Schools and makerspaces teach motion control with machines that pupils build themselves. An education supplier, which sells construction kits to them, needs an XY pen plotter kit: pupils assemble it on a table with hex keys, a screwdriver and a spanner, connect it to a computer by USB and draw with ordinary pens. Afterwards they take it apart and build other machines, so its structural parts must bolt to the supplier's existing range, which uses M4 screws on an 8 mm grid.

It works indoors, on tables that are not quite flat, for an hour or two at a time. Pupils lean over it while it runs, so it must not push hard on a trapped finger. Paper is often cut from a roll.

We turn, mill, grind, weld, fold and press metal, cut sheet by laser and assemble. Regular suppliers provide castings, mouldings, extrusions, springs, circuit boards, heat treatment, coatings and catalogue motion parts.

| Target or limit | Value |
|---|---|
| Yearly volume | 2,000 kits |
| Drawing area | at least 280 × 350 mm |
| Paper | up to 400 mm wide, any length |
| Drawing speed | 50 mm/s |
| Return to the same point | within 0.1 mm |
| Pens | 7 to 10 mm thick, up to 30 g |
| Pen lift | at least 4 mm |
| Push of a moving axis | at most 100 N |
| Footprint, loose leads aside | at most 700 × 700 mm |
| Height, loose leads aside | at most 190 mm |
| Kit with adapter and tools | at most 5 kg |
| Supply | 12 V wall adapter, 36 W |

---

**What moves: the pen or the paper**

A pen weighs 30 g and needs about half a newton on the paper. The loads that matter are therefore the machine's own mass, the drag of its guides and a pupil's finger. Stiffness and play will decide more than strength.

A bed that carries the paper under a fixed bridge is easy to guide. But a 350 mm sheet that travels 350 mm sweeps 700 mm before there is any frame round it, and a roll will not fit on it. So the paper stays on the table and the pen moves. An open frame stands on four short legs, a gantry rolls along it in x, and a carriage rolls along the gantry in y. The feet leave about 485 mm between them, so a 400 mm sheet slides through.

**Beams that can be used again**

The M4 screws and the 8 mm grid point to drilled beams. One 8 × 24 mm section serves the frame's sides, the gantry, the carriage and even the pen clamp. It has a screw slot in one face and two ports that can be tapped at the ends. A kit uses 1.9 m of it, or 3.8 km a year, which justifies an extrusion die. The two end beams are 24 × 24 × 504 mm. All are 6063-T6, sawn, drilled and anodised. The end beams weigh about 0.8 kg together (310 mm² × 1,008 mm × 2.7 g/cm³). In steel they would add some 1.6 kg and break the 5 kg limit.

Side beams and guide shafts are all 496 mm long. The end beams clamp against both, so one length sets the frame square. The gantry's base beams are 96 mm long, which leaves 496 − 96 = 400 mm of travel. Across the machine there are 408 mm between those base beams. The carriage's end switches reach 47 mm to each side of its middle and leave 314 mm.

**Guides, and what their sag does**

Each axis runs on two hardened 8 mm shafts with sealed LM8UU ball bushings. Gantry and carriage weigh about 1.5 kg, or on average 7.4 N on each frame shaft; the one on the motor's side takes more. With free ends the sag at mid-span is 7.4 × 496³ / (48 × 206,000 × 201) = 0.45 mm. The pen must follow that, and an uneven table too, so it cannot be held at a fixed height.

**Driving a wide gantry from one motor**

A threaded rod of 1.25 mm lead would have to turn at 2,400 rev/min for 50 mm/s. An 18-tooth MXL pulley moves its belt 36.6 mm a turn, so 82 rev/min is enough, and a stepper motor gives nearly its full torque there. I choose a NEMA 17 motor of 0.40 N·m for each axis.

The pitch radius is 5.82 mm, so a motor holds 0.40 / 0.00582 = 69 N at the belt, and I rate it at 45 N running. The need is about 11 N: 3 N to accelerate 1.5 kg at 2 m/s², and an allowance of 2 N for each of four bushings. A 3:1 reducer would push with over 200 N, so the drive stays direct.

One belt at one side would be simpler. But 0.02 mm of play between blocks 64 mm apart becomes 0.14 mm at the other shaft, 432 mm away. So there is a belt at each side, joined by a 4 mm stainless cross shaft. With 5 N on the far belt, 29 N·mm winds up the 465 mm between the pulleys by 0.04 mm at the belt. A slit coupling joins shaft and motor. The motor stands on a beam that hangs under the rear corner, with a 1.9 mm plate as a shim, which brings its axis to the pulleys' height of 81 mm.

The carriage motor hangs below its belt, shaft up. Standing above the belt it would reach 199 mm, over the height limit. The belt runs 137 mm above the table, 22 mm beyond the nearer idler bearing. That idler's shaft bends hard and turns as it does so, and is therefore hardened 420 stainless. The frame's idlers sit between their bearings, and 303 is enough there: about 150 MPa at 2 × 69 N, against a yield of 240 MPa.

Each belt is bought open. Its ends lie tooth in tooth on an offcut of the belt, under a small plate, and stand up through a slot in it. Metal strips beside the belt take the screws' force, so a pupil can tighten them fully and the squeeze stays at 0.18 mm.

**A pen that rests on the paper**

A vertical slide would need its own guides, and a solenoid would draw current for as long as it held the pen up. Instead the pen sits on a rocking arm, 40 mm from its pivot. A rubber band presses it down, and a 9 g servo's horn only pushes the arm up. The pen force, about 0.55 N, is an estimate still to be tested. Lifting takes roughly 0.8 N at up to 11 mm from the servo's axis, or 0.009 N·m against 0.06 N·m rated.

The pivot hole has 0.03 mm of play over the arm's 8 mm. At the tip, 57 mm lower, that becomes 0.2 mm, twice what the brief allows. A curved spring washer therefore presses the arm against a collar with 4.5 N. A much stiffer one would hold the pen off the paper by friction.

**Processes for the smaller pieces**

U brackets (10,000 a year), plates and link strips (24,000) are stamped from 5052 sheet. Angle brackets, at 4,000, and motor brackets, at 6,000, are cut and bent. The acrylic plates for boards, servo and switches are laser-cut and need no tooling. Hubs, collars and couplings are turned, and the rubber feet are moulded. Motors, servo, bearings, bushings, guide shafts, belts, switches and the stop button are bought.

**Leads and boards**

The main board sits behind the rear beam, with the controller, a 2 A fuse and the power switch. The controller, its USB socket and the fuse are not drawn; they must be placed before release. The power switch cuts the drives, but a pupil with a finger trapped at the front cannot reach it. So a red latching stop button stands in front of the front beam and breaks the 12 V supply. It fits the 22.4 mm hole of a third motor bracket, with its nut below. The hole is round and a twist releases the button, so adhesive under its flange and its nut keeps both from turning. The adapter plugs into a short lead on the button, and a second lead, tied along the far side beam, goes on to the main board's socket. Like the adapter, these leads are not drawn. The controller takes no power from USB, so it stops too, and nothing moves when the button is released. The button stands 86 mm beyond the front feet. With the gantry at the front, the frame's 2.2 kg hold it down against 2.2 × 9.81 × 226 / 86 = 57 N, so I choose a button that latches at 40 N or less. Each motor has a small driver board. Three adapter boards collect the switches and the servo. Five flat plug-in cables join them. Two of these, about 0.6 m long, loop freely to the carriage. Each driver takes up to 0.6 A at 12 V and the servo 3.5 W at stall: 18 W, plus the logic.

**Building and mending it**

We press the bearings, bushings and pulleys together and glue the stop button into its bracket before packing. Pupils build the carriage, thread it on its shafts between the gantry's ends, and fit its motor and idler. They slide the gantry on the frame's shafts and close the frame with the front beam. Then come legs, switches, cross shaft, gantry motor, belts, boards and the stop button. A belt can be changed by opening its clamp.

**Check against the brief**

- Volume: the processes suit 2,000 kits a year.
- Existing range: met, 4.1 mm holes for M4 on the 8 mm grid.
- Drawing area: met, about 313 × 398 mm between the switches, against 280 × 350 mm.
- Paper: met, 485 mm between the feet; the board plate clears the table by 3 mm, enough for paper only. Nothing in the model holds down a sheet that curls from the roll; clips or tape must be added.
- Speed: met by calculation, at 82 rev/min.
- Return to a point: to be tested. A sixteenth step is 0.011 mm, but there is no encoder.
- Pens: met, 6.5 to 11 mm and 30 g.
- Pen lift: met by calculation. It is 6.2 mm by geometry, and where both pairs of shafts sag most about 6.2 − 0.7 = 5.5 mm is left, so the table may rise by 1.5 mm under the pen. With the servo 1 mm lower these would be 4.7 and 4 mm, with nothing left for an uneven table. The lift is still to be tested.
- Push: met, 69 of 100 N.
- Footprint: met, about 630 × 610 mm with the stop button, within 700 × 700 mm.
- Height: met, 158 of 190 mm at the carriage's sockets; the servo's lead loops up to about 171 mm.
- Mass: met, 4.4 of 5 kg: frame 2.2 kg, gantry and carriage 1.5 kg, which leaves 0.7 kg for adapter, leads and tools.
- Supply: met, 18 W plus the logic, behind a 2 A fuse, which is 24 of the 36 W.
- An hour or two at a time: not shown; the heat of motors and drivers at 1.2 A is to be measured.
- Uneven tables: the pen follows them, but the feet do not adjust; whether the frame rocks must be tried.

Several weak spots remain. The tip moves 1.4 mm sideways for each millimetre that the arm rises, so the 0.45 mm sag can bow a long line by about 0.6 mm. It returns to the same place, but it is not straight to 0.1 mm. The gantry belts dip under the short beams, which lengthens their path by an estimated 0.9 mm at the very ends of travel. The carriage motor's own shaft carries its belt 22 mm from the motor's face, so that belt must not be overtightened; its pull has yet to be compared with the side load that the motor's maker permits. If the carriage jams, both runs at its idler can pull with 69 N each, and the nearer bearing takes about 2 × 69 × 48 / 26 = 255 N, more than its catalogue static rating. That stays open: before release this idler needs larger bearings, or a third one above its belt. Each slide block is held by one row of screws; a trial must show whether it stays square.

design.py (build123d, millimetres) builds the pieces and their assembly, and ends with product, the parts list, where each made piece names the folder of its shop programs. Its other words: bodies: what moves as one, the first standing still; joins: how the copies of a body hold; joints: a tree, each at 0 in the pose drawn; couples: gears, screws, belts and cables; followers: pushed along until they touch; springs: their two ends; cables: drawn only; order: each copy with the way it comes from, and how far; show: about six seconds of the product at work; set: formed after fitting; bends: pressed aside as the other moves; yearly: how many are made in a year; spec: the ratings, loads, sizes and flows of such a product; drives: what moves each axis; tools: tool points with their payload. Part 1 of 3:

FILE: design.py
"""XY pen plotter kit: a frame on four legs, a belt-driven gantry and carriage, and a servo-lifted pen.

x runs from the rear beam to the front beam, y from the motor side to the far side, z up from the table.
"""
import math

from build123d import *


# ---------------------------------------------------------------- the beam system
GRID = 8
PITCH = 2 * GRID
HOLE = 4.1
M4, M3, M2 = 4, 3, 2
M4_CORE, M3_CORE = 3.3, 2.5
BEAM_W, BEAM_T = 24, 8
BEAM_WALL = 1.5
BEAM_CORNER = 0.5
SLOT_W, SLOT_DEPTH, SLOT_WALL = M4_CORE, 6.6, 1.25
M4_PITCH, SERRATION, SERRATIONS = 0.7, 0.45, 8  # the slot's walls carry the flanks of an M4 thread: pitch, depth, grooves in a wall
PORT_LOBES, PORT_LOBE_W = ((45, 3.6), (135, 3.6), (270, 2.8)), 1
CELL_W, PORT_MOUTH, LOBE_W, CELL_CORNER = 3.1, 1.7, 1.5, 0.4
PORT_THREAD = 8
SQUARE_L, SIDE_L = 504, 496
SQUARE_BORE = 7
LONG_L, GANTRY_L, POST_L, SHORT_L, CLAMP_L, ARM_L = 112, 96, 80, 48, 16, 72
SQUARE_HOLES = [s * y for s in (-1, 1) for y in (8, 72, 88, 152, 168, 184, 200, 216, 232, 248)]
SIDE_HOLES = [group + k * PITCH for group in (-224, -112, 0, 112, 224) for k in (-1, 0, 1)]
ARM_HOLES = [k * PITCH for k in range(-2, 3)]
ARM_TAPPED = ARM_HOLES[:2]  # the pen clamp's screws
ARM_PIVOT, PIVOT_BORE = PITCH, 4.03  # reamed, a running fit on the pivot shaft

# ---------------------------------------------------------------- sheet pieces
SHEET = 1.9  # the stock nearest to 2 mm
BEND_R = SHEET
SHEET_CORNER = 2
PLATE_W, PLATE_L = 24, 48
PLATE_HOLES = [((i - 2.5) * GRID, j * GRID) for i in range(6) for j in (-1, 0, 1)]
ANGLE_W, ANGLE_LEG = 24, 28
ANGLE_HOLES = [(i * GRID, j * GRID) for i in (1, 2, 3) for j in (-1, 0, 1)]
U_W, U_SPAN, U_H = 24, 28, 26
AXLE_RISE = 14
U_FOOT_SCREW = 6  # nearer than the ring, so that the heads clear the bends
RING = [(GRID * math.cos(math.radians(a)), GRID * math.sin(math.radians(a))) for a in range(0, 360, 45)]
U_BASE_HOLES = [p for p in RING if abs(p[0]) > 1] + [(0, -U_FOOT_SCREW), (0, U_FOOT_SCREW)]
LEAD_IN = 0.3
MOUNT_W, MOUNT_LEG = 42, 29
MOUNT_T = 3.04  # the stock nearest to 3 mm
MOTOR_RISE = 38 + SHEET
MOUNT_FACE = MOTOR_RISE + MOUNT_W / 2
MOUNT_PILOT_HOLE, M3_HOLE = 22.4, 3.4
SUNK_HEAD = 2.24  # times the thread, ISO 10642
MOUNT_FLANGE_HOLES = [(i * GRID, j * GRID) for i in (1, 2, 3) for j in range(-2, 3)]
MOUNT_FACE_HOLES = [p for p in MOUNT_FLANGE_HOLES if p[0] < 3 * GRID]
CONNECTOR_W = 24
CONNECTOR_SLOT = (2.6, 7, 0.3)  # the belt's ends pass through it: width, length, corner
CONNECTOR_HOLES = [(i * GRID, j * GRID) for i in (-1, 1) for j in (-1, 1)]
STRIP_L, STRIP_W, STRIP_T = 24, 8, 1.52  # a little thinner than two belts that lie tooth in tooth
STRIP_HOLES = [(k * GRID, 0) for k in (-1, 0, 1)]
FOOT_D, FOOT_H, FOOT_SOLE, FOOT_SLOT, FOOT_EDGE = 20, 7, 3, 1.5, 1

# ---------------------------------------------------------------- acrylic pieces
ACRYLIC = 3
PANEL_W, PANEL_H, PANEL_CORNER = 90, 104, 13
PANEL_SCREW = 40
PANEL_HOLES = ([(k * GRID, s * 48) for k in range(-4, 5) for s in (-1, 1)]
               + [(i * u, j * v) for u, v in ((32, 40), (32, 32), (40, 32), (40, 24), (8, 24), (8, 32)) for i in (-1, 1) for j in (-1, 1)]
               + [(-PANEL_SCREW, 0), (PANEL_SCREW, 0)])
TAB_L, TAB_W, TAB_CORNER = 36, 24, 1.5
TAB_SLOT = (23, 31)
SWITCH_HOLES = 9.5
# A switch's middle on its plate: across it on the carriage, along it on the frame. It trips with its roller 14.5 from its holes, and bottoms at 13.7
TAB_ACROSS, TAB_ALONG = (6, 3.75), (8.25, 1.75)
TAB_HOLES = [(TAB_ACROSS[0] + i * SWITCH_HOLES / 2, TAB_ACROSS[1] + j * SWITCH_HOLES / 2) for i, j in ((0, -1), (0, 1), (0.5, 0), (1, 1))]
TAB_PILOTS, PILOT_D = [(TAB_ALONG[0] + k * SWITCH_HOLES / 2, TAB_ALONG[1]) for k in (-1, 1)], 1.7  # for tapping screws ST2.2
SERVO_PLATE_L, SERVO_PLATE_H = 46, 36
SERVO_INSET = 10
SERVO_WINDOW = (12.4, 23.2)
SERVO_EARS, M2_HOLE = 28, 2.2
SERVO_PLATE_HOLES = [(SERVO_INSET + i * PITCH, v) for i in (1, 2) for v in (-4, 12)]  # they set the servo's height under the pivot, and so the pen's lift

# ---------------------------------------------------------------- shafts, pulleys and belts
GUIDE_D, GUIDE_L, GUIDE_THREAD, GUIDE_CHAMFER = 8, 496, 11, 0.5  # 8 h6, for LM8UU bushings
BLOCK_W, BLOCK_L, BLOCK_H, BLOCK_SIDE, BLOCK_AXIS, BLOCK_HOLES, BLOCK_THREAD = 34, 30, 22, 17, 11, 24, 8
BLOCK_FOOT, BLOCK_STEP, BLOCK_BOSS, BLOCK_CORNER = 6, 0.5, 10.8, 0.4
BLOCK_SCREWS = [(i * BLOCK_HOLES / 2, j * GRID) for i in (-1, 1) for j in (-1, 1)]  # on the beams' pitch
BLOCK_BORE = 14.99  # 15 K7, a light press for an LM8UU bushing
CLIP_GROOVE_D, CLIP_GROOVE_W, CLIP_SPAN = 15.7, 1.1, 24.1  # DIN 472 15, at each end of the bushing
AXLE_D, AXLE_FLAT, AXLE_CHAMFER = 4, 1.5, 0.3  # the flat lies 1.5 from the axis
GROUND_D = AXLE_D - 0.01  # 4 g6, a slip fit in the bearings
CROSS_L, CROSS_FLAT_L = 512, 54
IDLER_L, UPRIGHT_L = 56, 80
PIVOT_L, PIVOT_THREAD = 39, 22
BORE = 4.02
COLLAR_D, COLLAR_L, COLLAR_LAND_D, COLLAR_LAND = 10, 5.5, 5.6, 0.5  # the land bears on an inner ring only
COLLAR_SCREW = (COLLAR_L + COLLAR_LAND) / 2
TEETH, BELT_PITCH = 18, 2.032  # MXL
PULLEY_D, GROOVE_DEPTH, GROOVE_ROOT, GROOVE_FLANK, GROOVE_TIP = 11.13, 0.66, 0.84, 20, 0.15  # ISO 5294, for the MXL tooth of 1.14 x 0.51
HUB_D, HUB_L, RING_L, FLANGE_T = 15, 7, 7.5, 1
SPIGOT_D, SPIGOT_PRESS = 7, 0.04  # the toothed ring and the flange are pressed on the hub
STAKE = 0.5  # the spigot's end is staked into the flange's countersink
PULLEY_L = HUB_L + RING_L + FLANGE_T
TURN = TEETH * BELT_PITCH
BELT_W, BELT_T, BELT_TOOTH = 6.5, 1.1, 0.5  # the belt is drawn plain, over its teeth
TAIL_FLAT, TAIL_BEND, TAIL_R, TAIL_ANGLE = 13, 0.3, 55, 28
CLAMP_T = 2 * STRIP_T + SHEET  # link strips across the belt, link strips beside it, and the connector
COUPLING_D, COUPLING_L, COUPLING_SCREW = 14, 19, 3.2
SLIT_W, SLIT_PITCH, SLIT_BRIDGE = 0.6, 1.6, 3.5
SLITS = [((k - 1.5) * SLIT_PITCH + COUPLING_L / 2, angle) for k, angle in enumerate((0, 180, 90, 270))]

# ---------------------------------------------------------------- bought units
BEARING_D, BEARING_L, BEARING_FLANGE_D, BEARING_FLANGE, BEARING_RACE = 8, 3, 9.2, 0.6, 5.6  # MF84ZZ
BEARING_SEAT, BALL_CIRCLE, BALL_D = BEARING_D - 0.01, 6, 1.2
BUSH_D, BUSH_L, BUSH_WALL, SEAL_L, SEAL_LIP = 15, 24, 1.6, 2, 7.2  # LM8UU
CLIP_T, CLIP_WIDE, CLIP_LUG, CLIP_EYE = 1, 2, 3.5, 1.7  # DIN 472 15
MOTOR_W, MOTOR_L, MOTOR_CAP, MOTOR_HOLES, MOTOR_PILOT, MOTOR_SHAFT = 42.3, 40, 9, 31, 22, 24  # NEMA 17
MOTOR_SCREWS = [(i * MOTOR_HOLES / 2, j * MOTOR_HOLES / 2) for i in (-1, 1) for j in (-1, 1)]
MOTOR_THREAD, ROTOR_D, ROTOR_L, ROTOR_TEETH, POLES = 5.5, 26, 21, 50, 8
MOTOR_BEARING = (5, 16, 5)  # 625
MOTOR_LEAD = MOTOR_W / 2 + 2
SERVO_BODY, SERVO_EAR_T, SERVO_SHAFT, SERVO_BOSS, SERVO_SPLINE = (12, 22.8), 2.5, 5.5, 8.2, 11.4  # 9 g servo
HORN_L, HORN_TIP, HORN_T = 16, 2, 1.5
SWITCH_L, SWITCH_T, SWITCH_BACK, SWITCH_FACE, SWITCH_TERMINAL = 20, 6.5, -2.9, 7.3, -7
WIRED_TERMINALS = (-8, 0)  # common and normally open
LEVER_PIN, LEVER_L, LEVER_FREE, ROLLER_D, ROLLER_RISE = (-8.5, 8.1), 18.5, 18, 4.8, 3.5
TAPPING_D, TAPPING_L = 2.2, 9.5
STOP_D, STOP_L, STOP_HEAD_D, STOP_NUT_D, STOP_NUT_T = 22, 40, 40, 28, 4  # stop button, for a motor bracket's round hole
SLEEVE_D, SLEEVE_L, FERRULE_D, FERRULE_L = 4, 12, 3.4, 5
PEN_D, PEN_L, PEN_CLIP_TURN = 9.5, 143, -35  # the clamp takes pens of 6.5 to 11
WAVE_T, WAVE_FREE, WAVE_FITTED = 0.15, 0.8, 0.6  # the pen pivot's washer presses lightly, so that the rubber band brings the pen down
SPACER_D, SPACER_T = 7, 2
NUT_T = 3.2
SET_SCREW_L = 5
BAND_D, BAND_Y = 1.2, 19  # from the middle of the carriage

# ---------------------------------------------------------------- boards
BOARD_T, BOARD_CORNER, BOARD_HOLE = 1.6, 2, 4.2
MAIN_L, MAIN_W, DRIVER_L, ADAPTER_L, MODULE_W = 80, 60, 52, 48, 24
MAIN_HOLES = [(i * 3 * GRID, j * GRID) for i in (-1, 1) for j in (-1, 1)]
DRIVER_HOLES = [(6, -GRID), (6, GRID)]
ADAPTER_HOLES = [(x, j * GRID) for j in (-1, 1) for x in (-6, 10)]
JACK_W, JACK_L, JACK_H, JACK_AXIS, JACK_PEG, PLUG_OUT = 13.2, 14.6, 13, 5, 4.8, 5  # 6P6C
JACK_PINS = [(JACK_PEG + 6.35 + 2.54 * (k % 2), 1.27 * (k - 2.5), 0.9) for k in range(6)]  # x, y, hole
JACK_PEGS = [(JACK_PEG, s * 5.08, 3.2) for s in (-1, 1)]
SOCKET_PINS = [(0, 2.5 * k, 1) for k in (-1, 0, 1)]  # JST XH
SOCKET_H, SOCKET_PLUG_H, PLUG_PRESS = 7, 11, 0.04
HEADER_PINS = [(-8, 3.81 * (k - 1.5), 1.2) for k in range(4)]  # 3.81 mm pluggable terminal
HEADER_W, HEADER_H, TERMINAL_OUT, TERMINAL_AXIS = 16.6, 7.2, 15, 3.6
INLET_PINS = [(13.7, 0, 3), (7.7, 0, 3), (10.7, -4.7, 3)]  # 5.5 x 2.1 socket: centre pin, sleeve, break contact
POWER_PINS = [(4.7 * k, 0, 1.6) for k in (-1, 0, 1)]
PIN_TAIL = 1.4
CHIP_W, CHIP_H, SINK_W, SINK_H = 5, 0.9, 8, 6
# x, y and turn of each part on its board
MAIN_JACKS = [(14.5 * k * side, side * (MAIN_W / 2 + 1), -90 * side) for side in (-1, 1) for k in (-1.5, -0.5, 0.5, 1.5)]
MAIN_INLET, MAIN_POWER = (MAIN_L / 2 + 3, 0, 180), (34.5, -16, 90)
DRIVER_JACK, DRIVER_HEADER, DRIVER_CHIP = (-DRIVER_L / 2 - 2, 0, 0), (DRIVER_L / 2 + 1, 0, 0), (-3.5, 0, 0)
ADAPTER_JACK, ADAPTER_SOCKETS = (-ADAPTER_L / 2 - 2, 0, 0), [(19.5, -5.5, 0), (19.5, 5.5, 0)]

# ---------------------------------------------------------------- layout
FRAME_Z = FOOT_SOLE + PLATE_L - GRID
FRAME_MID, FRAME_TOP = FRAME_Z + BEAM_W / 2, FRAME_Z + BEAM_W
END_X = (SIDE_L + BEAM_W) / 2
REAR_FACE = -END_X - BEAM_W / 2
SIDE_Y = (SQUARE_L - BEAM_T) / 2
GUIDE_Y, GUIDE_Z = SIDE_Y - 2 * PITCH, FRAME_MID + GRID
CORNER_Y, AXLE_Z = SIDE_Y - PITCH, FRAME_TOP + AXLE_RISE
LEG_X = 216
TAB_Y = -204  # the near end of the frame's switch plates
PANEL_Y, DRIVER_Y, ADAPTER_Y = -48, -176, -132
STOP_Y, STOP_Z = 168, FRAME_MID + GRID + PITCH  # its nuts lie between the ways of the pen clamp and the far slide blocks
SUPPORT_Y = -257
SUPPORT_SCREWS = (SUPPORT_Y + PITCH, SUPPORT_Y + 3 * PITCH)
SUPPORT_TOP = FRAME_Z - SHEET
MOUNT_Y = SUPPORT_Y - 3 * GRID
# A short screw holds anywhere along a slot. Where this kit's parts sit, the slot's floor is tapped too, which locates them:
# the way the slot faces, and the places along the beam
SQUARE_TAPS = {(0, 0, 1): [s * CORNER_Y + k * U_FOOT_SCREW for s in (-1, 1) for k in (-1, 1)] + [TAB_Y + u for u in TAB_SLOT],
               (-1, 0, 0): [y + k * half for y, half in ((PANEL_Y, PANEL_SCREW), (DRIVER_Y, GRID)) for k in (-1, 1)] + [ADAPTER_Y - x for x, _ in ADAPTER_HOLES[:2]],
               (0, 0, -1): list(SUPPORT_SCREWS)}
SQUARE_RELIEFS, RELIEF_D = [TAB_Y + u for u, _ in TAB_PILOTS], 6.3  # countersinks in the top slot's lips clear the points of the switch's screws
GANTRY_X, CARRIAGE_Y = 10, -11
GANTRY_SHIFT = (BLOCK_HOLES - PITCH) / 2
BASE_Z = GUIDE_Z + BLOCK_AXIS
SHORT_Z = BASE_Z + BEAM_T
BLOCK_X, RAIL_X = 32, 40
RAIL_Z = SHORT_Z + BEAM_W / 2 + GRID
BELT_Y = {s: GANTRY_SHIFT + s * (GUIDE_Y + PITCH) for s in (-1, 1)}
UPRIGHT_Y = {s: GANTRY_SHIFT + s * GUIDE_L / 2 for s in (-1, 1)}
MOTOR_Y = UPRIGHT_Y[-1] - BEAM_T - MOTOR_RISE
IDLER_Y = UPRIGHT_Y[1] + BEAM_T + AXLE_RISE
PULLEY_SHIFT = 0.4  # the gantry's pulleys stand outward, so that their inner flanges keep the belts off the base beams
CROSS_START, IDLER_STARTS = -253, {-1: -264, 1: 204}  # the shafts' near ends
UPRIGHT_START = RAIL_Z - 29
PIVOT_START = GANTRY_X - 7
DECK_Z = RAIL_Z + BLOCK_AXIS
DECK_TOP = DECK_Z + BEAM_T
DECK_X = GANTRY_X + GANTRY_SHIFT
CLAMP_FACE, BELT_Z = DECK_X - GRID, DECK_TOP + PITCH  # the carriage's belt clamp and both its pulleys lie in one plane
HOOK, HOOK_RISE = PITCH, 8  # the rubber band's screw: from the middle of the carriage beam, and its head above it
POST_FRONT = GANTRY_X + BEAM_T
SWITCH_Z = DECK_Z - 2 * PITCH
PIVOT_Y, PIVOT_Z = CARRIAGE_Y + GRID, DECK_Z - GRID - 3 * PITCH
SERVO_Y, SERVO_Z = PIVOT_Y - 2 * PITCH, PIVOT_Z - SERVO_PLATE_HOLES[1][1]
ARM_X = POST_FRONT + ACRYLIC + NUT_T + WAVE_FITTED + SPACER_T
PEN_X, PEN_Y, PEN_Z = ARM_X + BEAM_T + PEN_D / 2, PIVOT_Y - 2.5 * PITCH, 0.1
CLAMP_X = PEN_X + math.sqrt(PEN_D ** 2 - SLOT_W ** 2) / 2
HORN_Z = SERVO_Z - SERVO_SHAFT
HORN_ANGLE = math.degrees(math.asin((PIVOT_Z - BEAM_T / 2 - HORN_Z - HORN_TIP) / HORN_L))

FRONT, REAR, FAR, NEAR, UP, DOWN = (1, 0, 0), (-1, 0, 0), (0, 1, 0), (0, -1, 0), (0, 0, 1), (0, 0, -1)
ON_Z = (Align.CENTER, Align.CENTER, Align.MIN)
UNDER_Z = (Align.CENTER, Align.CENTER, Align.MAX)


# ================================================================ helpers that return places, lists of holes and half sections
def at(x, y, z, z_dir=UP, x_dir=None):
    return Location(Plane((x, y, z), x_dir=x_dir, z_dir=z_dir))


def spot(x, y, turn):
    """A part's place on top of its board."""
    return Location((x, y, BOARD_T), (0, 0, turn))


def pin_holes(place, pins):
    """x, y and diameter of a part's holes in its board."""
    points = [(spot(*place) * Pos(x, y)).position for x, y, _ in pins]
    return [(p.X, p.Y, pin[2]) for p, pin in zip(points, pins)]


def beam_holes(length):
    return [k * PITCH - length / 2 + GRID for k in range(length // PITCH)]


def turned(points):
    """The half section of a round piece, as radius and height."""
    with BuildSketch(Plane.XZ) as section:
        Polygon(*points, align=None)
    return section.sketch


def chamfered(r0, r1, z0, z1, inner=LEAD_IN, outer=LEAD_IN):
    """Half section of a ring, or of a rod if r0 is 0, with its edges broken."""
    outside = [(r1 - outer, z0), (r1, z0 + outer), (r1, z1 - outer), (r1 - outer, z1)]
    inside = [(r0 + inner, z1), (r0, z1 - inner), (r0, z0 + inner), (r0 + inner, z0)] if r0 else [(0, z1), (0, z0)]
    return turned(outside + inside)


# ================================================================ beams
def slot_section():
    """The screw slot, its mouth on x = 0 and its floor toward -x; the grooves of its two walls are half a pitch apart."""
    with BuildSketch() as slot:
        Rectangle(2 * SLOT_DEPTH, SLOT_W)
        for side in (-1, 1):
            with Locations(*[(-(k + 1.5 + side / 4) * M4_PITCH, side * SLOT_W / 2) for k in range(SERRATIONS)]):
                RegularPolygon(SERRATION, 3, rotation=90 * side)
    return slot.sketch


def flat_section():
    """8 x 24: a slot between two screw ports, each relieved by three lobes."""
    with BuildSketch() as section:
        with Locations((0, BEAM_T / 2)):
            RectangleRounded(BEAM_W, BEAM_T, BEAM_CORNER)
            with GridLocations(PITCH, 0, 2, 1):
                Circle(M4_CORE / 2, mode=Mode.SUBTRACT)
                for turn, reach in PORT_LOBES:
                    SlotOverall(reach, PORT_LOBE_W, rotation=turn, align=(Align.MIN, Align.CENTER), mode=Mode.SUBTRACT)
        with Locations((0, BEAM_T)):
            add(slot_section(), rotation=90, mode=Mode.SUBTRACT)
    return section.sketch


def square_section():
    """24 x 24: a core tube, four slots, and four corner cells, each a screw port with three lobes."""
    inner, outer = SLOT_W / 2 + SERRATION + SLOT_WALL, BEAM_W / 2 - BEAM_WALL
    with BuildSketch() as cell:
        with Locations((inner, inner)):
            RectangleRounded(CELL_W, CELL_W, CELL_CORNER, align=Align.MIN)
        with Locations((GRID, GRID)):
            Circle(M4_CORE / 2)
            Rectangle(M4_CORE, PORT_MOUTH, rotation=45, align=(Align.MAX, Align.CENTER))
        across, along = outer - LOBE_W / 2, (inner + GRID) / 2 + LOBE_W / 4
        for place, turn in (((along, across), 0), ((across, along), 90)):
            with Locations(place):
                SlotOverall(2 * (along - inner), LOBE_W, rotation=turn)
    with BuildSketch() as section:
        RectangleRounded(BEAM_W, BEAM_W, BEAM_CORNER)
        Circle(SQUARE_BORE / 2, mode=Mode.SUBTRACT)
        with PolarLocations(BEAM_W / 2, 4):
            add(slot_section(), mode=Mode.SUBTRACT)
        with PolarLocations(0, 4):
            add(cell.sketch, mode=Mode.SUBTRACT)
    return section.sketch


def arm_section():
    with BuildSketch() as section:
        RectangleRounded(BEAM_T, BEAM_T, BEAM_CORNER)
        with Locations((0, BEAM_T / 2)):
            Rectangle(SLOT_W, 2 * SLOT_DEPTH, mode=Mode.SUBTRACT)
    return section.sketch


def flat_beam(length, holes=None, tapped_ends=(), slot_taps=()):
    """Along x, the plain face on z = 0, the slot up."""
    with BuildPart() as beam:
        extrude(Plane.YZ * flat_section(), amount=length / 2, both=True)
        with Locations(*[(x, s * GRID, BEAM_T) for x in holes or beam_holes(length) for s in (-1, 1)]):
            Hole(HOLE / 2)
        for end in tapped_ends:
            with Locations(*[at(end * length / 2, s * GRID, BEAM_T / 2, (end, 0, 0)) for s in (-1, 1)]):
                Cylinder(M4 / 2, PORT_THREAD, align=UNDER_Z, mode=Mode.SUBTRACT)
        for x in slot_taps:
            with Locations((x, 0, BEAM_T)):
                Hole(M4 / 2)
    return beam.part


FLAT_BEAMS = {"side": dict(length=SIDE_L, holes=SIDE_HOLES, tapped_ends=(-1, 1)),
              "long": dict(length=LONG_L, tapped_ends=(-1,), slot_taps=(HOOK,)),
              "gantry": dict(length=GANTRY_L),
              "post": dict(length=POST_L, tapped_ends=(1,)),
              "short": dict(length=SHORT_L, tapped_ends=(1,)),
              "clamp": dict(length=CLAMP_L)}


def make_side_beam():
    return flat_beam(**FLAT_BEAMS["side"])


def make_long_beam():
    return flat_beam(**FLAT_BEAMS["long"])


def make_gantry_beam():
    return flat_beam(**FLAT_BEAMS["gantry"])


def make_post():
    return flat_beam(**FLAT_BEAMS["post"])


def make_short_beam():
    return flat_beam(**FLAT_BEAMS["short"])


def make_pen_clamp():
    return flat_beam(**FLAT_BEAMS["clamp"])


def make_square_beam():
    """Along y, drilled through along x."""
    with BuildPart() as beam:
        extrude(Plane.ZX * square_section(), amount=SQUARE_L / 2, both=True)
        with Locations(*[at(BEAM_W / 2, y, s * GRID, FRONT) for y in SQUARE_HOLES for s in (-1, 1)]):
            Cylinder(HOLE / 2, BEAM_W, align=UNDER_Z, mode=Mode.SUBTRACT)
        with Locations(*[at(0, y, 0, way) for way, places in SQUARE_TAPS.items() for y in places]):
            Cylinder(M4 / 2, BEAM_W / 2, align=ON_Z, mode=Mode.SUBTRACT)
        with Locations(*[(0, y, BEAM_W / 2) for y in SQUARE_RELIEFS]):
            Cone(0, RELIEF_D / 2, RELIEF_D / 2, align=UNDER_Z, mode=Mode.SUBTRACT)
    return beam.part


def make_pen_arm():
    """A narrow channel along x, the slot up."""
    with BuildPart() as arm:
        extrude(Plane.YZ * arm_section(), amount=ARM_L / 2, both=True)
        for x in ARM_HOLES:
            with Locations(at(x, 0, 0, FAR)):
                Cylinder((M4 if x in ARM_TAPPED else PIVOT_BORE if x == ARM_PIVOT else HOLE) / 2, BEAM_T, mode=Mode.SUBTRACT)
    return arm.part


# ================================================================ plates and brackets
def flat_plate(length, width, holes, slot=None, thickness=SHEET):
    with BuildPart() as plate:
        with BuildSketch():
            RectangleRounded(length, width, SHEET_CORNER)
            with Locations(*holes):
                Circle(HOLE / 2, mode=Mode.SUBTRACT)
            if slot:
                RectangleRounded(*slot, mode=Mode.SUBTRACT)
        extrude(amount=thickness)
    return plate.part


def make_plate():
    return flat_plate(PLATE_L, PLATE_W, PLATE_HOLES)


def make_belt_connector():
    return flat_plate(CONNECTOR_W, CONNECTOR_W, CONNECTOR_HOLES, CONNECTOR_SLOT)


def make_link_strip():
    return flat_plate(STRIP_L, STRIP_W, STRIP_HOLES, thickness=STRIP_T)


def angle_piece(thickness, width, face, flange, face_holes, flange_holes, sunk=()):
    """The face lies on z = 0 along x, the flange stands on x = 0; the bend's inner radius is one thickness. Face holes: x, y, diameter."""
    with BuildPart() as angle:
        with BuildSketch(Plane.XZ) as profile:
            Rectangle(face, thickness, align=Align.MIN)
            Rectangle(thickness, flange, align=Align.MIN)
            corners = profile.vertices().sort_by_distance((0, 0, 0))
            fillet(corners[1], thickness)
            fillet(profile.vertices().sort_by_distance((0, 0, 0))[0], 2 * thickness)
        extrude(amount=width / 2, both=True)
        fillet(angle.edges().filter_by(Axis.Z).group_by(Axis.X)[-1] + angle.edges().filter_by(Axis.X).group_by(Axis.Z)[-1], SHEET_CORNER)
        with BuildSketch():
            for x, y, d in face_holes:
                with Locations((x, y)):
                    Circle(d / 2)
        extrude(amount=2 * thickness, mode=Mode.SUBTRACT)
        with BuildSketch(Plane.YZ):
            with Locations(*[(y, z) for z, y in flange_holes]):
                Circle(HOLE / 2)
        extrude(amount=2 * thickness, mode=Mode.SUBTRACT)
        for x, y in sunk:
            with Locations(at(x, y, 0, DOWN)):
                CounterSinkHole(M3_HOLE / 2, SUNK_HEAD * M3 / 2, thickness, 90)
    return angle.part


ANGLES = {"bracket": dict(thickness=SHEET, width=ANGLE_W, face=ANGLE_LEG, flange=ANGLE_LEG, face_holes=[(*p, HOLE) for p in ANGLE_HOLES], flange_holes=ANGLE_HOLES),
          "motor": dict(thickness=MOUNT_T, width=MOUNT_W, face=MOUNT_FACE, flange=MOUNT_LEG, flange_holes=MOUNT_FLANGE_HOLES,
                        face_holes=[(*p, HOLE) for p in MOUNT_FACE_HOLES] + [(MOTOR_RISE, 0, MOUNT_PILOT_HOLE)],  # NEMA 17
                        sunk=[(MOTOR_RISE + x, y) for x, y in MOTOR_SCREWS])}


def make_angle_bracket():
    return angle_piece(**ANGLES["bracket"])


def make_motor_bracket():
    return angle_piece(**ANGLES["motor"])


def make_u_bracket():
    """The base lies on z = 0; the bearing seats (MF84ZZ) are in line along y."""
    with BuildPart() as bracket:
        with BuildSketch(Plane.YZ) as profile:
            Rectangle(U_SPAN, U_H, align=(Align.CENTER, Align.MIN))
            with Locations((0, SHEET)):
                Rectangle(U_SPAN - 2 * SHEET, U_H, align=(Align.CENTER, Align.MIN), mode=Mode.SUBTRACT)
            fillet(profile.vertices().group_by(Axis.Y)[1], BEND_R)
            fillet(profile.vertices().group_by(Axis.Y)[0], BEND_R + SHEET)
        extrude(amount=U_W / 2, both=True)
        fillet(bracket.edges().filter_by(Axis.Y).group_by(Axis.Z)[-1], SHEET_CORNER)
        with BuildSketch():
            with Locations(*U_BASE_HOLES):
                Circle(HOLE / 2)
        extrude(amount=SHEET, mode=Mode.SUBTRACT)
        with BuildSketch(Plane.XZ):
            with Locations(*[(x, AXLE_RISE + z) for x, z in RING]):
                Circle(HOLE / 2)
        extrude(amount=U_SPAN / 2, both=True, mode=Mode.SUBTRACT)
        with Locations(*[at(0, s * U_SPAN / 2, AXLE_RISE, (0, s, 0)) for s in (-1, 1)]):
            CounterSinkHole(BEARING_SEAT / 2, BEARING_D / 2 + LEAD_IN, 2 * SHEET, 90)
    return bracket.part


def make_foot():
    with BuildPart() as foot:
        Cylinder(FOOT_D / 2, FOOT_H, align=ON_Z)
        fillet(foot.edges().filter_by(GeomType.CIRCLE).sort_by(Axis.Z)[0], FOOT_EDGE)
        with Locations((0, 0, FOOT_SOLE)):
            Box(FOOT_D, FOOT_SLOT, FOOT_H, align=ON_Z, mode=Mode.SUBTRACT)  # grips the leg
    return foot.part


def panel_outline():
    with BuildSketch() as outline:
        RectangleRounded(PANEL_W, PANEL_H, PANEL_CORNER)
        with Locations(*PANEL_HOLES):
            Circle(HOLE / 2, mode=Mode.SUBTRACT)
    return outline.sketch


def make_board_plate():
    with BuildPart() as plate:
        extrude(panel_outline(), amount=ACRYLIC)
    return plate.part


def switch_plate_outline():
    with BuildSketch() as outline:
        RectangleRounded(TAB_L, TAB_W, TAB_CORNER, align=(Align.MIN, Align.CENTER))
        with Locations(*[(sum(TAB_SLOT) / 2, k * GRID) for k in (-1, 0, 1)]):
            SlotCenterToCenter(TAB_SLOT[1] - TAB_SLOT[0], HOLE, mode=Mode.SUBTRACT)
        with Locations(*TAB_HOLES):
            Circle(M2_HOLE / 2, mode=Mode.SUBTRACT)
    return outline.sketch


def make_switch_plate():
    with BuildPart() as plate:
        extrude(switch_plate_outline(), amount=ACRYLIC / 2, both=True)
        with Locations(*TAB_PILOTS):
            Cylinder(PILOT_D / 2, ACRYLIC, mode=Mode.SUBTRACT)
    return plate.part


def servo_plate_outline():
    with BuildSketch() as outline:
        RectangleRounded(SERVO_PLATE_L, SERVO_PLATE_H, TAB_CORNER, align=(Align.MIN, Align.CENTER))
        with Locations(*SERVO_PLATE_HOLES):
            Circle(HOLE / 2, mode=Mode.SUBTRACT)
        with Locations((SERVO_INSET, 0)):
            RectangleRounded(*SERVO_WINDOW, 0.5, mode=Mode.SUBTRACT)  # 9 g servo
            with GridLocations(0, SERVO_EARS, 1, 2):
                Circle(M2_HOLE / 2, mode=Mode.SUBTRACT)
    return outline.sketch


def make_servo_plate():
    with BuildPart() as plate:
        extrude(servo_plate_outline(), amount=ACRYLIC)
    return plate.part


# ================================================================ slide block
def block_section(bore):
    """The shaft's axis is the origin; the base is up."""
    with BuildSketch() as section:
        with Locations((0, BLOCK_AXIS)):
            RectangleRounded(BLOCK_W, BLOCK_FOOT, BLOCK_CORNER, align=(Align.CENTER, Align.MAX))
            RectangleRounded(BLOCK_W - 2 * BLOCK_STEP, BLOCK_SIDE, BLOCK_CORNER, align=(Align.CENTER, Align.MAX))
        Circle(BLOCK_BOSS)
        Circle(bore / 2, mode=Mode.SUBTRACT)
    return section.sketch


def make_block_housing():
    """The shaft runs along y through the origin; the bushing goes in from -y."""
    with BuildPart() as housing:
        extrude(Plane.XZ * block_section(BLOCK_BORE), amount=BLOCK_L / 2, both=True)
        chamfer(housing.faces().sort_by(Axis.Y)[0].inner_wires()[0].edges(), LEAD_IN)
        with Locations(*[at(0, s * CLIP_SPAN / 2, 0, (0, s, 0)) for s in (-1, 1)]):
            Cylinder(CLIP_GROOVE_D / 2, CLIP_GROOVE_W, align=ON_Z, mode=Mode.SUBTRACT)
        with Locations(*[(x, y, BLOCK_AXIS) for x, y in BLOCK_SCREWS]):
            Cylinder(M4 / 2, BLOCK_THREAD, align=UNDER_Z, mode=Mode.SUBTRACT)
            Cylinder(M4_CORE / 2, BLOCK_H, align=UNDER_Z, mode=Mode.SUBTRACT)
    return housing.part


# ================================================================ shafts and what sits on them, along z from 0
def axle(length, flats=(), d=GROUND_D):
    """A 4 mm shaft; its flats face +x."""
    with BuildPart() as shaft:
        revolve(chamfered(0, d / 2, 0, length, outer=AXLE_CHAMFER), Axis.Z)
        for start, end in flats:
            with Locations((AXLE_FLAT, 0, start)):
                Box(AXLE_D, AXLE_D, end - start, align=(Align.MIN, Align.CENTER, Align.MIN), mode=Mode.SUBTRACT)
    return shaft.part


AXLES = {"cross": dict(length=CROSS_L, flats=((0, CROSS_FLAT_L), (CROSS_L - CROSS_FLAT_L, CROSS_L))),
         "idler": dict(length=IDLER_L, flats=((0, IDLER_L),)),
         "upright": dict(length=UPRIGHT_L, flats=((0, UPRIGHT_L),))}


def make_cross_shaft():
    return axle(**AXLES["cross"])


def make_idler_shaft():
    return axle(**AXLES["idler"])


def make_upright_shaft():
    return axle(**AXLES["upright"])


def make_pivot_shaft():
    """Threaded M4 from its end at z = 0."""
    return axle(PIVOT_L, d=AXLE_D)


def radial(z, turn=0):
    """On the axis at height z, looking outward."""
    return Rot(0, 0, turn) * at(0, 0, z, FRONT)


def make_collar():
    with BuildPart() as collar:
        revolve(turned([(BORE / 2 + LEAD_IN, 0), (COLLAR_LAND_D / 2, 0), (COLLAR_LAND_D / 2 + COLLAR_LAND, COLLAR_LAND),
                        (COLLAR_D / 2 - LEAD_IN, COLLAR_LAND), (COLLAR_D / 2, COLLAR_LAND + LEAD_IN), (COLLAR_D / 2, COLLAR_L - LEAD_IN),
                        (COLLAR_D / 2 - LEAD_IN, COLLAR_L), (BORE / 2 + LEAD_IN, COLLAR_L), (BORE / 2, COLLAR_L - LEAD_IN), (BORE / 2, LEAD_IN)]), Axis.Z)
        with Locations(radial(COLLAR_SCREW)):
            Cylinder(M3 / 2, COLLAR_D, align=ON_Z, mode=Mode.SUBTRACT)
    return collar.part


def pulley_hub(end):
    """end: the half section of the spigot's end, from outside to the bore."""
    with BuildPart() as hub:
        revolve(turned([(BORE / 2, LEAD_IN), (BORE / 2 + LEAD_IN, 0), (HUB_D / 2 - LEAD_IN, 0), (HUB_D / 2, LEAD_IN), (HUB_D / 2, HUB_L - LEAD_IN),
                        (HUB_D / 2 - LEAD_IN, HUB_L), (end[0][0], HUB_L), *end]), Axis.Z)
        with Locations(*[radial(HUB_L / 2, turn) for turn in (0, 90)]):
            Cylinder(M3 / 2, HUB_D, align=ON_Z, mode=Mode.SUBTRACT)
    return hub.part


def make_pulley_hub():
    """As staked over its flange."""
    return pulley_hub([((SPIGOT_D + SPIGOT_PRESS) / 2, PULLEY_L - STAKE), (SPIGOT_D / 2 + STAKE, PULLEY_L), (BORE / 2 + LEAD_IN, PULLEY_L), (BORE / 2, PULLEY_L - LEAD_IN)])


def pulley_section():
    root, mouth = GROOVE_ROOT / 2, GROOVE_ROOT / 2 + GROOVE_DEPTH * math.tan(math.radians(GROOVE_FLANK))
    with BuildSketch() as section:
        Circle(PULLEY_D / 2)
        with PolarLocations(PULLEY_D / 2, TEETH, start_angle=180 / TEETH):
            Polygon((0, mouth), (-GROOVE_DEPTH, root), (-GROOVE_DEPTH, -root), (0, -mouth), align=None, mode=Mode.SUBTRACT)
        fillet(section.vertices(), GROOVE_TIP)
    return section.sketch


def make_pulley_ring():
    with BuildPart() as ring:
        extrude(pulley_section(), amount=RING_L)
        Hole(SPIGOT_D / 2)
        chamfer([face.inner_wires()[0].edge() for face in ring.faces().filter_by(Plane.XY)], LEAD_IN)
    return ring.part


def make_pulley_flange():
    with BuildPart() as flange:
        revolve(chamfered(SPIGOT_D / 2, HUB_D / 2, 0, FLANGE_T, inner=0.1, outer=0.1), Axis.Z)
        with Locations((0, 0, FLANGE_T)):
            CounterSinkHole(SPIGOT_D / 2, SPIGOT_D / 2 + STAKE, FLANGE_T, 90)
    return flange.part


def make_coupling():
    with BuildPart() as coupling:
        revolve(chamfered(BORE / 2, COUPLING_D / 2, 0, COUPLING_L), Axis.Z)
        for z, turn in SLITS:
            with Locations(Rot(0, 0, turn) * Pos(SLIT_BRIDGE - COUPLING_D / 2, 0, z)):
                Box(COUPLING_D, COUPLING_D + 1, SLIT_W, align=(Align.MIN, Align.CENTER, Align.CENTER), mode=Mode.SUBTRACT)
        with Locations(*[radial(z, turn) for z in (COUPLING_SCREW, COUPLING_L - COUPLING_SCREW) for turn in (0, 90)]):
            Cylinder(M3 / 2, COUPLING_D, align=ON_Z, mode=Mode.SUBTRACT)
    return coupling.part


# ================================================================ circuit boards, bare
def board(length, width, holes, parts):
    with BuildPart() as pcb:
        with BuildSketch():
            RectangleRounded(length, width, BOARD_CORNER)
            with Locations(*holes):
                Circle(BOARD_HOLE / 2, mode=Mode.SUBTRACT)
            for x, y, d in [hole for place, pins in parts for hole in pin_holes(place, pins)]:
                with Locations((x, y)):
                    Circle(d / 2, mode=Mode.SUBTRACT)
        extrude(amount=BOARD_T)
    return pcb.part


def make_main_board():
    return board(MAIN_L, MAIN_W, MAIN_HOLES, [(p, JACK_PINS + JACK_PEGS) for p in MAIN_JACKS] + [(MAIN_INLET, INLET_PINS), (MAIN_POWER, POWER_PINS)])


def make_driver_board():
    return board(DRIVER_L, MODULE_W, DRIVER_HOLES, [(DRIVER_JACK, JACK_PINS + JACK_PEGS), (DRIVER_HEADER, HEADER_PINS)])


def make_adapter_board():
    return board(ADAPTER_L, MODULE_W, ADAPTER_HOLES, [(ADAPTER_JACK, JACK_PINS + JACK_PEGS)] + [(p, SOCKET_PINS) for p in ADAPTER_SOCKETS])


# ================================================================ bought: belts
def belt_loop(half, upper=()):
    """Round pulleys at x = -half and half; upper: corners of the upper run's inner face. The open belt is drawn as a closed loop"""
    with BuildPart() as belt:
        with BuildSketch():
            for grow, mode in ((BELT_T, Mode.ADD), (0, Mode.SUBTRACT)):
                r = PULLEY_D / 2 + grow
                with BuildLine():
                    Polyline((-half, r), *[(x, y + grow) for x, y in upper], (half, r))
                    ThreePointArc((half, r), (half + r, 0), (half, -r))
                    Line((half, -r), (-half, -r))
                    ThreePointArc((-half, -r), (-half - r, 0), (-half, r))
                make_face(mode=mode)
        extrude(amount=BELT_W / 2, both=True)
    return belt.part


def make_gantry_belt():
    """The upper run dips under the two short beams and rises over the link strips between them."""
    low, high = SHORT_Z - BELT_T - AXLE_Z, SHORT_Z + STRIP_T - AXLE_Z
    half = [(CONNECTOR_W / 2, high), (BLOCK_X - BEAM_W / 2, low), (BLOCK_X + BEAM_W / 2, low)]
    return belt_loop(END_X, [(GANTRY_X - x, y) for x, y in half[::-1]] + [(GANTRY_X + x, y) for x, y in half])


def make_carriage_belt():
    """The rear run lies on the carriage's link strips."""
    clamp = CARRIAGE_Y - (IDLER_Y + MOTOR_Y) / 2
    return belt_loop((IDLER_Y - MOTOR_Y) / 2, [(clamp + k * CONNECTOR_W / 2, GANTRY_X - CLAMP_FACE + STRIP_T) for k in (-1, 1)])


def make_belt_end():
    """It lies under the connector, along x, and stands up through its slot. It is one with its belt, and lies tooth in tooth on an offcut, which its teeth are drawn with"""
    knee = TAIL_BEND + BELT_T
    with BuildPart() as end:
        with BuildSketch(Plane.XZ):
            with BuildLine():
                Line((TAIL_FLAT, 0), (knee, 0))
                CenterArc((knee, knee), knee, 180, 90)
                back = CenterArc((TAIL_R, knee), TAIL_R, 180 - TAIL_ANGLE, TAIL_ANGLE)
                face = CenterArc((TAIL_R, knee), TAIL_R - BELT_T, 180 - TAIL_ANGLE, TAIL_ANGLE)
                Line(back @ 0, face @ 0)
                CenterArc((knee, knee), TAIL_BEND, 180, 90)
                Polyline((knee, BELT_T), (TAIL_FLAT, BELT_T), (TAIL_FLAT, 0))
            make_face()
            Rectangle(TAIL_FLAT, BELT_TOOTH, align=Align.MIN, mode=Mode.SUBTRACT)
        extrude(amount=BELT_W / 2, both=True)
    return end.part


def make_rubber_band():
    """From under the arm (the origin) up over the carriage bracket's edge and round the hook screw."""
    r, reach = BAND_D / 2, M4 / 2 + BAND_D / 2
    side, top = BEAM_T / 2 + r, DECK_TOP + SHEET + r - (PIVOT_Z - BEAM_T / 2)
    hook_x, hook_y = DECK_X + HOOK - ARM_X - BEAM_T / 2, -BAND_Y
    edge, neck = hook_y + ANGLE_W / 2 + 2 * r, top - SHEET + HOOK_RISE - 2 * r
    corners = [(-side, 0, -r), (-side, 0, BEAM_T + r), (hook_x - reach - r, edge, top + r), (hook_x - reach, hook_y - reach, neck),
               (hook_x + reach, hook_y - reach, neck), (hook_x + reach - 2 * r, edge, top + r), (side, 0, BEAM_T + r), (side, 0, -r)]
    with BuildPart() as band:
        with BuildLine() as path:
            FilletPolyline((0, 0, -r), *corners, (0.2, 0, -r), radius=BAND_D * 0.6)
        with BuildSketch(Plane((0, 0, -r), z_dir=REAR)):
            Circle(r)
        sweep(path=path.wire())
    return band.part


# ================================================================ bought: guides and bearings
def make_bearing_outer():
    """The flange's seat is z = 0; the body points down. The row of balls is drawn as a ring"""
    with BuildPart() as ring:
        revolve(turned([(BEARING_RACE / 2, BEARING_FLANGE), (BEARING_FLANGE_D / 2, BEARING_FLANGE), (BEARING_FLANGE_D / 2, 0), (BEARING_D / 2, 0),
                        (BEARING_D / 2, BEARING_FLANGE - BEARING_L), (BEARING_RACE / 2, BEARING_FLANGE - BEARING_L)]), Axis.Z)
        with Locations((0, 0, BEARING_FLANGE - BEARING_L / 2)):
            Torus(BALL_CIRCLE / 2, BALL_D / 2)
    return ring.part


def make_bearing_inner():
    with BuildPart() as ring:
        revolve(chamfered(AXLE_D / 2, BEARING_RACE / 2, BEARING_FLANGE - BEARING_L, BEARING_FLANGE, 0.1, 0.1), Axis.Z)
        with Locations((0, 0, BEARING_FLANGE - BEARING_L / 2)):
            Torus(BALL_CIRCLE / 2, BALL_D / 2 + 0.01, mode=Mode.SUBTRACT)
    return ring.part


def make_guide_shaft():
    with BuildPart() as shaft:
        revolve(chamfered(0, GUIDE_D / 2, 0, GUIDE_L, outer=GUIDE_CHAMFER), Axis.Z)
        with Locations(at(0, 0, 0, DOWN), at(0, 0, GUIDE_L)):
            Cylinder(M4 / 2, GUIDE_THREAD, align=UNDER_Z, mode=Mode.SUBTRACT)
    return shaft.part


def make_block_bushing():
    """Along y: the hardened sleeve with its four rows of balls, each drawn as a rib"""
    with BuildPart() as bushing:
        with BuildSketch(Plane.XZ):
            Circle(BUSH_D / 2)
            Circle(BUSH_D / 2 - BUSH_WALL, mode=Mode.SUBTRACT)
        extrude(amount=BUSH_L / 2, both=True)
        with BuildSketch(Plane.XZ):
            with PolarLocations(GUIDE_D / 2 + 1.01, 4, start_angle=45):
                Circle(1)
        extrude(amount=BUSH_L / 2 - SEAL_L, both=True)
    return bushing.part


def make_block_seal():
    """The lip seal in one end of the bushing, along z."""
    seat = BUSH_D / 2 - BUSH_WALL
    with BuildPart() as seal:
        revolve(turned([(SEAL_LIP / 2, SEAL_L - 0.4), (seat - 1, 0), (seat, 0), (seat, SEAL_L), (SEAL_LIP / 2, SEAL_L)]), Axis.Z)
    return seal.part


def make_circlip():
    """DIN 472, as it sits in its groove; its gap is toward +y."""
    r = CLIP_GROOVE_D / 2
    with BuildPart() as clip:
        with BuildSketch():
            Circle(r)
            with Locations((0, CLIP_WIDE / 4)):
                Circle(r - 0.75 * CLIP_WIDE, mode=Mode.SUBTRACT)
            with PolarLocations(r - CLIP_LUG / 2 - 0.05, 2, start_angle=60, angular_range=120):
                Circle(CLIP_LUG / 2)
                Circle(CLIP_EYE / 2, mode=Mode.SUBTRACT)
            Rectangle(CLIP_LUG + 0.5, r, align=(Align.CENTER, Align.MIN), mode=Mode.SUBTRACT)
        extrude(amount=CLIP_T)
    return clip.part


# ================================================================ bought: stepper motor, its face on z = 0 and its shaft up
def motor_outline(corner):
    with BuildSketch() as outline:
        Rectangle(MOTOR_W, MOTOR_W)
        chamfer(outline.vertices(), corner)
        with Locations(*MOTOR_SCREWS):
            Circle(M3 / 2, mode=Mode.SUBTRACT)
    return outline.sketch


def cap_hollow():
    """Room for the coils' ends, round the bearing's boss."""
    with BuildSketch() as hollow:
        RegularPolygon(18, POLES, major_radius=False, rotation=180 / POLES)
        Circle(MOTOR_BEARING[1] / 2 + 2, mode=Mode.SUBTRACT)
    return hollow.sketch


def make_motor_front_cap():
    with BuildPart() as cap:
        extrude(motor_outline(3.5), amount=-MOTOR_CAP)
        Cylinder(MOTOR_PILOT / 2, 2, align=ON_Z)
        extrude(Pos(0, 0, -MOTOR_CAP) * cap_hollow(), amount=MOTOR_CAP - 3, mode=Mode.SUBTRACT)
        Cylinder(MOTOR_BEARING[1] / 2, MOTOR_CAP, align=UNDER_Z, mode=Mode.SUBTRACT)
        Cylinder(4.5, 2, align=ON_Z, mode=Mode.SUBTRACT)
    return cap.part


def make_motor_rear_cap():
    with BuildPart() as cap:
        extrude(Pos(0, 0, -MOTOR_L) * motor_outline(3.5), amount=MOTOR_CAP)
        with Locations((MOTOR_W / 2, 0, MOTOR_CAP / 2 - MOTOR_L)):
            Box(2 * (MOTOR_LEAD - MOTOR_W / 2), 8, 4)  # the leads' grommet
        extrude(Pos(0, 0, 3 - MOTOR_L) * cap_hollow(), amount=MOTOR_CAP, mode=Mode.SUBTRACT)
        with Locations((0, 0, 1.5 - MOTOR_L)):
            Cylinder(MOTOR_BEARING[1] / 2, MOTOR_CAP, align=ON_Z, mode=Mode.SUBTRACT)
        Hole(4.2)
        with Locations(*[(x, y, -MOTOR_L) for x, y in MOTOR_SCREWS]):
            Cylinder(3, 2.5, align=ON_Z, mode=Mode.SUBTRACT)
    return cap.part


def make_motor_stator():
    """The laminated stack: eight poles with six teeth each."""
    bore = ROTOR_D / 2 + 0.1
    with BuildPart() as stator:
        with BuildSketch(Plane.XY.offset(MOTOR_CAP - MOTOR_L)):
            add(motor_outline(5.5))
            RegularPolygon(18, POLES, major_radius=False, rotation=180 / POLES, mode=Mode.SUBTRACT)
            Circle(bore + 1.2)
            with PolarLocations(16, POLES):
                Rectangle(5, 3.6)
            Circle(bore, mode=Mode.SUBTRACT)
            with PolarLocations(bore, POLES, start_angle=180 / POLES):
                Rectangle(3, 1.4, mode=Mode.SUBTRACT)
            for k in range(-2, 3):
                with PolarLocations(bore, POLES, start_angle=k * 360 / ROTOR_TEETH):
                    Rectangle(1, 0.8, mode=Mode.SUBTRACT)
        extrude(amount=MOTOR_L - 2 * MOTOR_CAP)
    return stator.part


def make_motor_coils():
    """Eight coils and the ring of their connections"""
    stack = MOTOR_L - 2 * MOTOR_CAP
    with BuildPart() as coils:
        for k in range(POLES):
            with BuildSketch(Plane(Rot(0, 0, k * 360 / POLES) * at(14.5, 0, -MOTOR_L / 2, FRONT, FAR))):
                RectangleRounded(10, stack + 8, 3.5)
                Rectangle(3.6, stack, mode=Mode.SUBTRACT)
            extrude(amount=3.3)
        with BuildSketch(Plane.XY.offset(MOTOR_CAP - MOTOR_L - 4.5)):
            Circle(17)
            Circle(15, mode=Mode.SUBTRACT)
        extrude(amount=1)
    return coils.part

def make_motor_rotor():
    """Two toothed halves, half a tooth apart, round a magnet; the shaft's end is 4 mm with a flat toward +x."""
    with BuildPart() as rotor:
        revolve(turned([(0, 1 - MOTOR_L), (2.5, 1 - MOTOR_L), (2.5, 7 - MOTOR_L), (4, 7 - MOTOR_L), (4, -5), (2.5, -5), (2.5, 3), (AXLE_D / 2, 3),
                        (AXLE_D / 2, MOTOR_SHAFT - AXLE_CHAMFER), (AXLE_D / 2 - AXLE_CHAMFER, MOTOR_SHAFT), (0, MOTOR_SHAFT)]), Axis.Z)
        with Locations((0, 0, -MOTOR_L / 2)):
            Cylinder(ROTOR_D / 2 - 1.5, 1)
        for side in (0, 1):
            with BuildSketch(Plane.XY.offset(-MOTOR_L / 2 + side - 0.5)):
                Polygon(*[Vector(ROTOR_D / 2 - drop, 0).rotate(Axis.Z, (k + part + side / 2) * 360 / ROTOR_TEETH)
                          for k in range(ROTOR_TEETH) for part, drop in ((0, 0), (0.4, 0), (0.7, 0.8))], align=None)
            extrude(amount=(2 * side - 1) * (ROTOR_L - 1) / 2)
        with Locations((AXLE_FLAT, 0, 5)):
            Box(AXLE_D, AXLE_D, MOTOR_SHAFT, align=(Align.MIN, Align.CENTER, Align.MIN), mode=Mode.SUBTRACT)
    return rotor.part


def ring_piece(bore, outside, length):
    with BuildPart() as ring:
        Cylinder(outside / 2, length, align=ON_Z)
        Hole(bore / 2)
    return ring.part


def make_motor_bearing():
    return ring_piece(*MOTOR_BEARING)


def make_motor_wave_washer():
    return ring_piece(11, MOTOR_BEARING[1] - 0.4, 0.5)


def make_motor_tie_screw():
    return pan_screw(M3, 32, 5.4, 2)


# ================================================================ bought: servo, switch and pen
def make_servo_case():
    """The ears' upper face is z = 0; the output stands toward -y."""
    with BuildPart() as case:
        with Locations((0, 0, -18.5)):
            Box(*SERVO_BODY, 22.7, align=ON_Z)
        fillet(case.edges().filter_by(Axis.Z), 1)
        Box(SERVO_BODY[0], SERVO_EARS + 4.4, SERVO_EAR_T, align=UNDER_Z)
        with Locations((0, -SERVO_SHAFT)):
            Cylinder(5.8, SERVO_BOSS, align=ON_Z)
        with Locations((0, 1)):
            Cylinder(2.7, SERVO_BOSS, align=ON_Z)
        with Locations((0, -SERVO_SHAFT, SERVO_BOSS)):
            Cylinder(2.4, 4, align=UNDER_Z, mode=Mode.SUBTRACT)
        with GridLocations(0, SERVO_EARS, 1, 2):
            Hole(M2_HOLE / 2)
    return case.part


def make_servo_output():
    with BuildPart() as output:
        with Locations((0, 0, SERVO_SPLINE)):
            Cylinder(2.4, SERVO_SPLINE - SERVO_BOSS + 4, align=UNDER_Z)
            Cylinder(M2 / 2, 5, align=UNDER_Z, mode=Mode.SUBTRACT)
    return output.part


def make_servo_horn():
    """Its splined socket ends on z = 0; the blade points along x."""
    with BuildPart() as horn:
        with BuildSketch():
            Circle(3.5)
            with Locations((HORN_L, 0)):
                Circle(HORN_TIP)
            Polygon((0, -3), (HORN_L, -HORN_TIP), (HORN_L, HORN_TIP), (0, 3), align=None)
            with Locations(*[(HORN_L - 2.5 * k, 0) for k in range(5)]):
                Circle(0.5, mode=Mode.SUBTRACT)
        extrude(amount=HORN_T)
        Cylinder(3.5, 2.6, align=UNDER_Z)
        Cylinder(2.39, 2.6, align=UNDER_Z, mode=Mode.SUBTRACT)
        Hole(M2_HOLE / 2)
    return horn.part


def make_switch_body():
    """The two screw holes lie on x; the lever is toward +y."""
    with BuildPart() as body:
        with BuildSketch():
            with Locations((0, SWITCH_BACK)):
                RectangleRounded(SWITCH_L, SWITCH_FACE - SWITCH_BACK, 0.6, align=(Align.CENTER, Align.MIN))
            with GridLocations(SWITCH_HOLES, 0, 2, 1):
                Circle(1.2, mode=Mode.SUBTRACT)
        extrude(amount=SWITCH_T / 2, both=True)
        with Locations(LEVER_PIN), Locations((0, 0, 2.7), (0, 0, -2.7)):
            Box(3, 3, 1.1)
        with Locations(*[(8 * k, SWITCH_BACK) for k in (-1, 0, 1)]):
            Box(0.6, SWITCH_BACK - SWITCH_TERMINAL, 3, align=(Align.CENTER, Align.MAX, Align.CENTER))
    return body.part


def make_switch_lever():
    """It turns about the origin, and ends in a roller."""
    with BuildPart() as lever:
        Cylinder(0.7, 4.3)
        Box(LEVER_L + 1.5, 0.4, 4, align=(Align.MIN, Align.CENTER, Align.CENTER))
        with Locations((LEVER_L, 0)):
            Box(3, ROLLER_RISE, 4, align=(Align.CENTER, Align.MIN, Align.CENTER))
        with Locations((LEVER_L, ROLLER_RISE)):
            Cylinder(ROLLER_D / 2, 3.6)
    return lever.part


def make_sleeve():
    """Shrunk over a terminal and the end of its wire, along z."""
    with BuildPart() as sleeve:
        with BuildSketch():
            SlotOverall(SLEEVE_D, SLEEVE_D - 1.4)
            Circle(0.7, mode=Mode.SUBTRACT)
        extrude(amount=SLEEVE_L)
        Box(3, 0.6 - PLUG_PRESS, SWITCH_BACK - SWITCH_TERMINAL, align=ON_Z, mode=Mode.SUBTRACT)
    return sleeve.part


def make_stop_button():
    """It stands on its bracket, with its barrel below."""
    r, head = STOP_D / 2, STOP_HEAD_D / 2
    with BuildPart() as button:
        revolve(turned([(0, -STOP_L), (r, -STOP_L), (r, 0), (r + 4, 0), (r + 4, 4), (r - 2, 4), (r - 2, 12), (head, 12), (head, 18), (head - 6, 24), (0, 24)]), Axis.Z)
    return button.part


def make_stop_nut():
    return ring_piece(STOP_D, STOP_NUT_D, STOP_NUT_T)


def make_pen():
    """It stands on its tip, with the cap on its other end."""
    r, cap = PEN_D / 2, PEN_L - 42
    with BuildPart() as pen:
        revolve(turned([(0, 0), (0.4, 0), (1, 3), (1.6, 3), (3.8, 20), (r, 20), (r, cap), (r + 0.4, cap), (r + 0.4, PEN_L - 1), (r - 0.6, PEN_L), (0, PEN_L)]), Axis.Z)
        with BuildSketch(Plane.YZ):
            Polygon((r, PEN_L - 2), (r, PEN_L - 7), (r + 1.6, PEN_L - 7), (r + 1.6, cap + 2), (r + 3, cap + 2), (r + 3, PEN_L - 2), align=None)
        extrude(amount=1.5, both=True)
    return pen.part


# ================================================================ bought: parts on the boards, standing on z = 0
def legs(pins):
    """The leads and pegs that pass through the board."""
    with BuildPart() as leads:
        for x, y, d in pins:
            with Locations((x, y)):
                Cylinder(d / 2 - 0.15, BOARD_T + PIN_TAIL, align=UNDER_Z)
    return leads.part


FROM_X = (Align.MIN, Align.CENTER, Align.MIN)


def make_jack():
    """6P6C; its mouth is x = 0."""
    with BuildPart() as jack:
        Box(JACK_L, JACK_W, JACK_H, align=FROM_X)
        with Locations((0, 0, JACK_AXIS - 3.3)):
            Box(10, 9.6, 6.6, align=FROM_X, mode=Mode.SUBTRACT)
            Box(10, 4.2, 8.6, align=FROM_X, mode=Mode.SUBTRACT)
        with Locations((1.5, 0, JACK_AXIS)):
            Box(8.5, 4.2, 6.5, align=FROM_X, mode=Mode.SUBTRACT)
        add(legs(JACK_PINS + JACK_PEGS))
    return jack.part


def make_plug():
    """6P6C, as it sits in its jack, with the latch behind the jack's lip."""
    top = JACK_AXIS + 3.3
    with BuildPart() as plug:
        with Locations((-PLUG_OUT, 0, JACK_AXIS - 3.25)):
            Box(10 + PLUG_OUT, 9.5, 6.5, align=FROM_X)
        with BuildSketch(Plane.XZ):
            Polygon((10, top - 0.1), (10, top + 1.8), (4, top + 1.9), (1.6, top + 2.5), (1.6, top + 1.9), (-4, top + 1.9), (-4, top + 1.2), (9, top + 1.1), (9, top - 0.1), align=None)
        extrude(amount=2, both=True)
    return plug.part


def make_socket():
    with BuildPart() as socket:
        Box(5.8, 10, SOCKET_H, align=ON_Z)
        with Locations((0, 0, 2)):
            Box(4.2, 8.4, SOCKET_H, align=ON_Z, mode=Mode.SUBTRACT)
            with Locations((2.5, 0)):
                Box(2, 1.6, SOCKET_H, align=ON_Z, mode=Mode.SUBTRACT)
        add(legs(SOCKET_PINS))
    return socket.part


def make_socket_plug():
    with BuildPart() as plug:
        with Locations((0, 0, 2)):
            Box(4.2 + PLUG_PRESS, 8.4, SOCKET_PLUG_H - 2, align=ON_Z)
            with Locations((2.3, 0)):
                Box(1, 1.4, SOCKET_PLUG_H - 2, align=ON_Z)  # the key
        with Locations((0, 0, SOCKET_PLUG_H)):
            Box(5.6, 9.8, 1.2, align=UNDER_Z)
    return plug.part
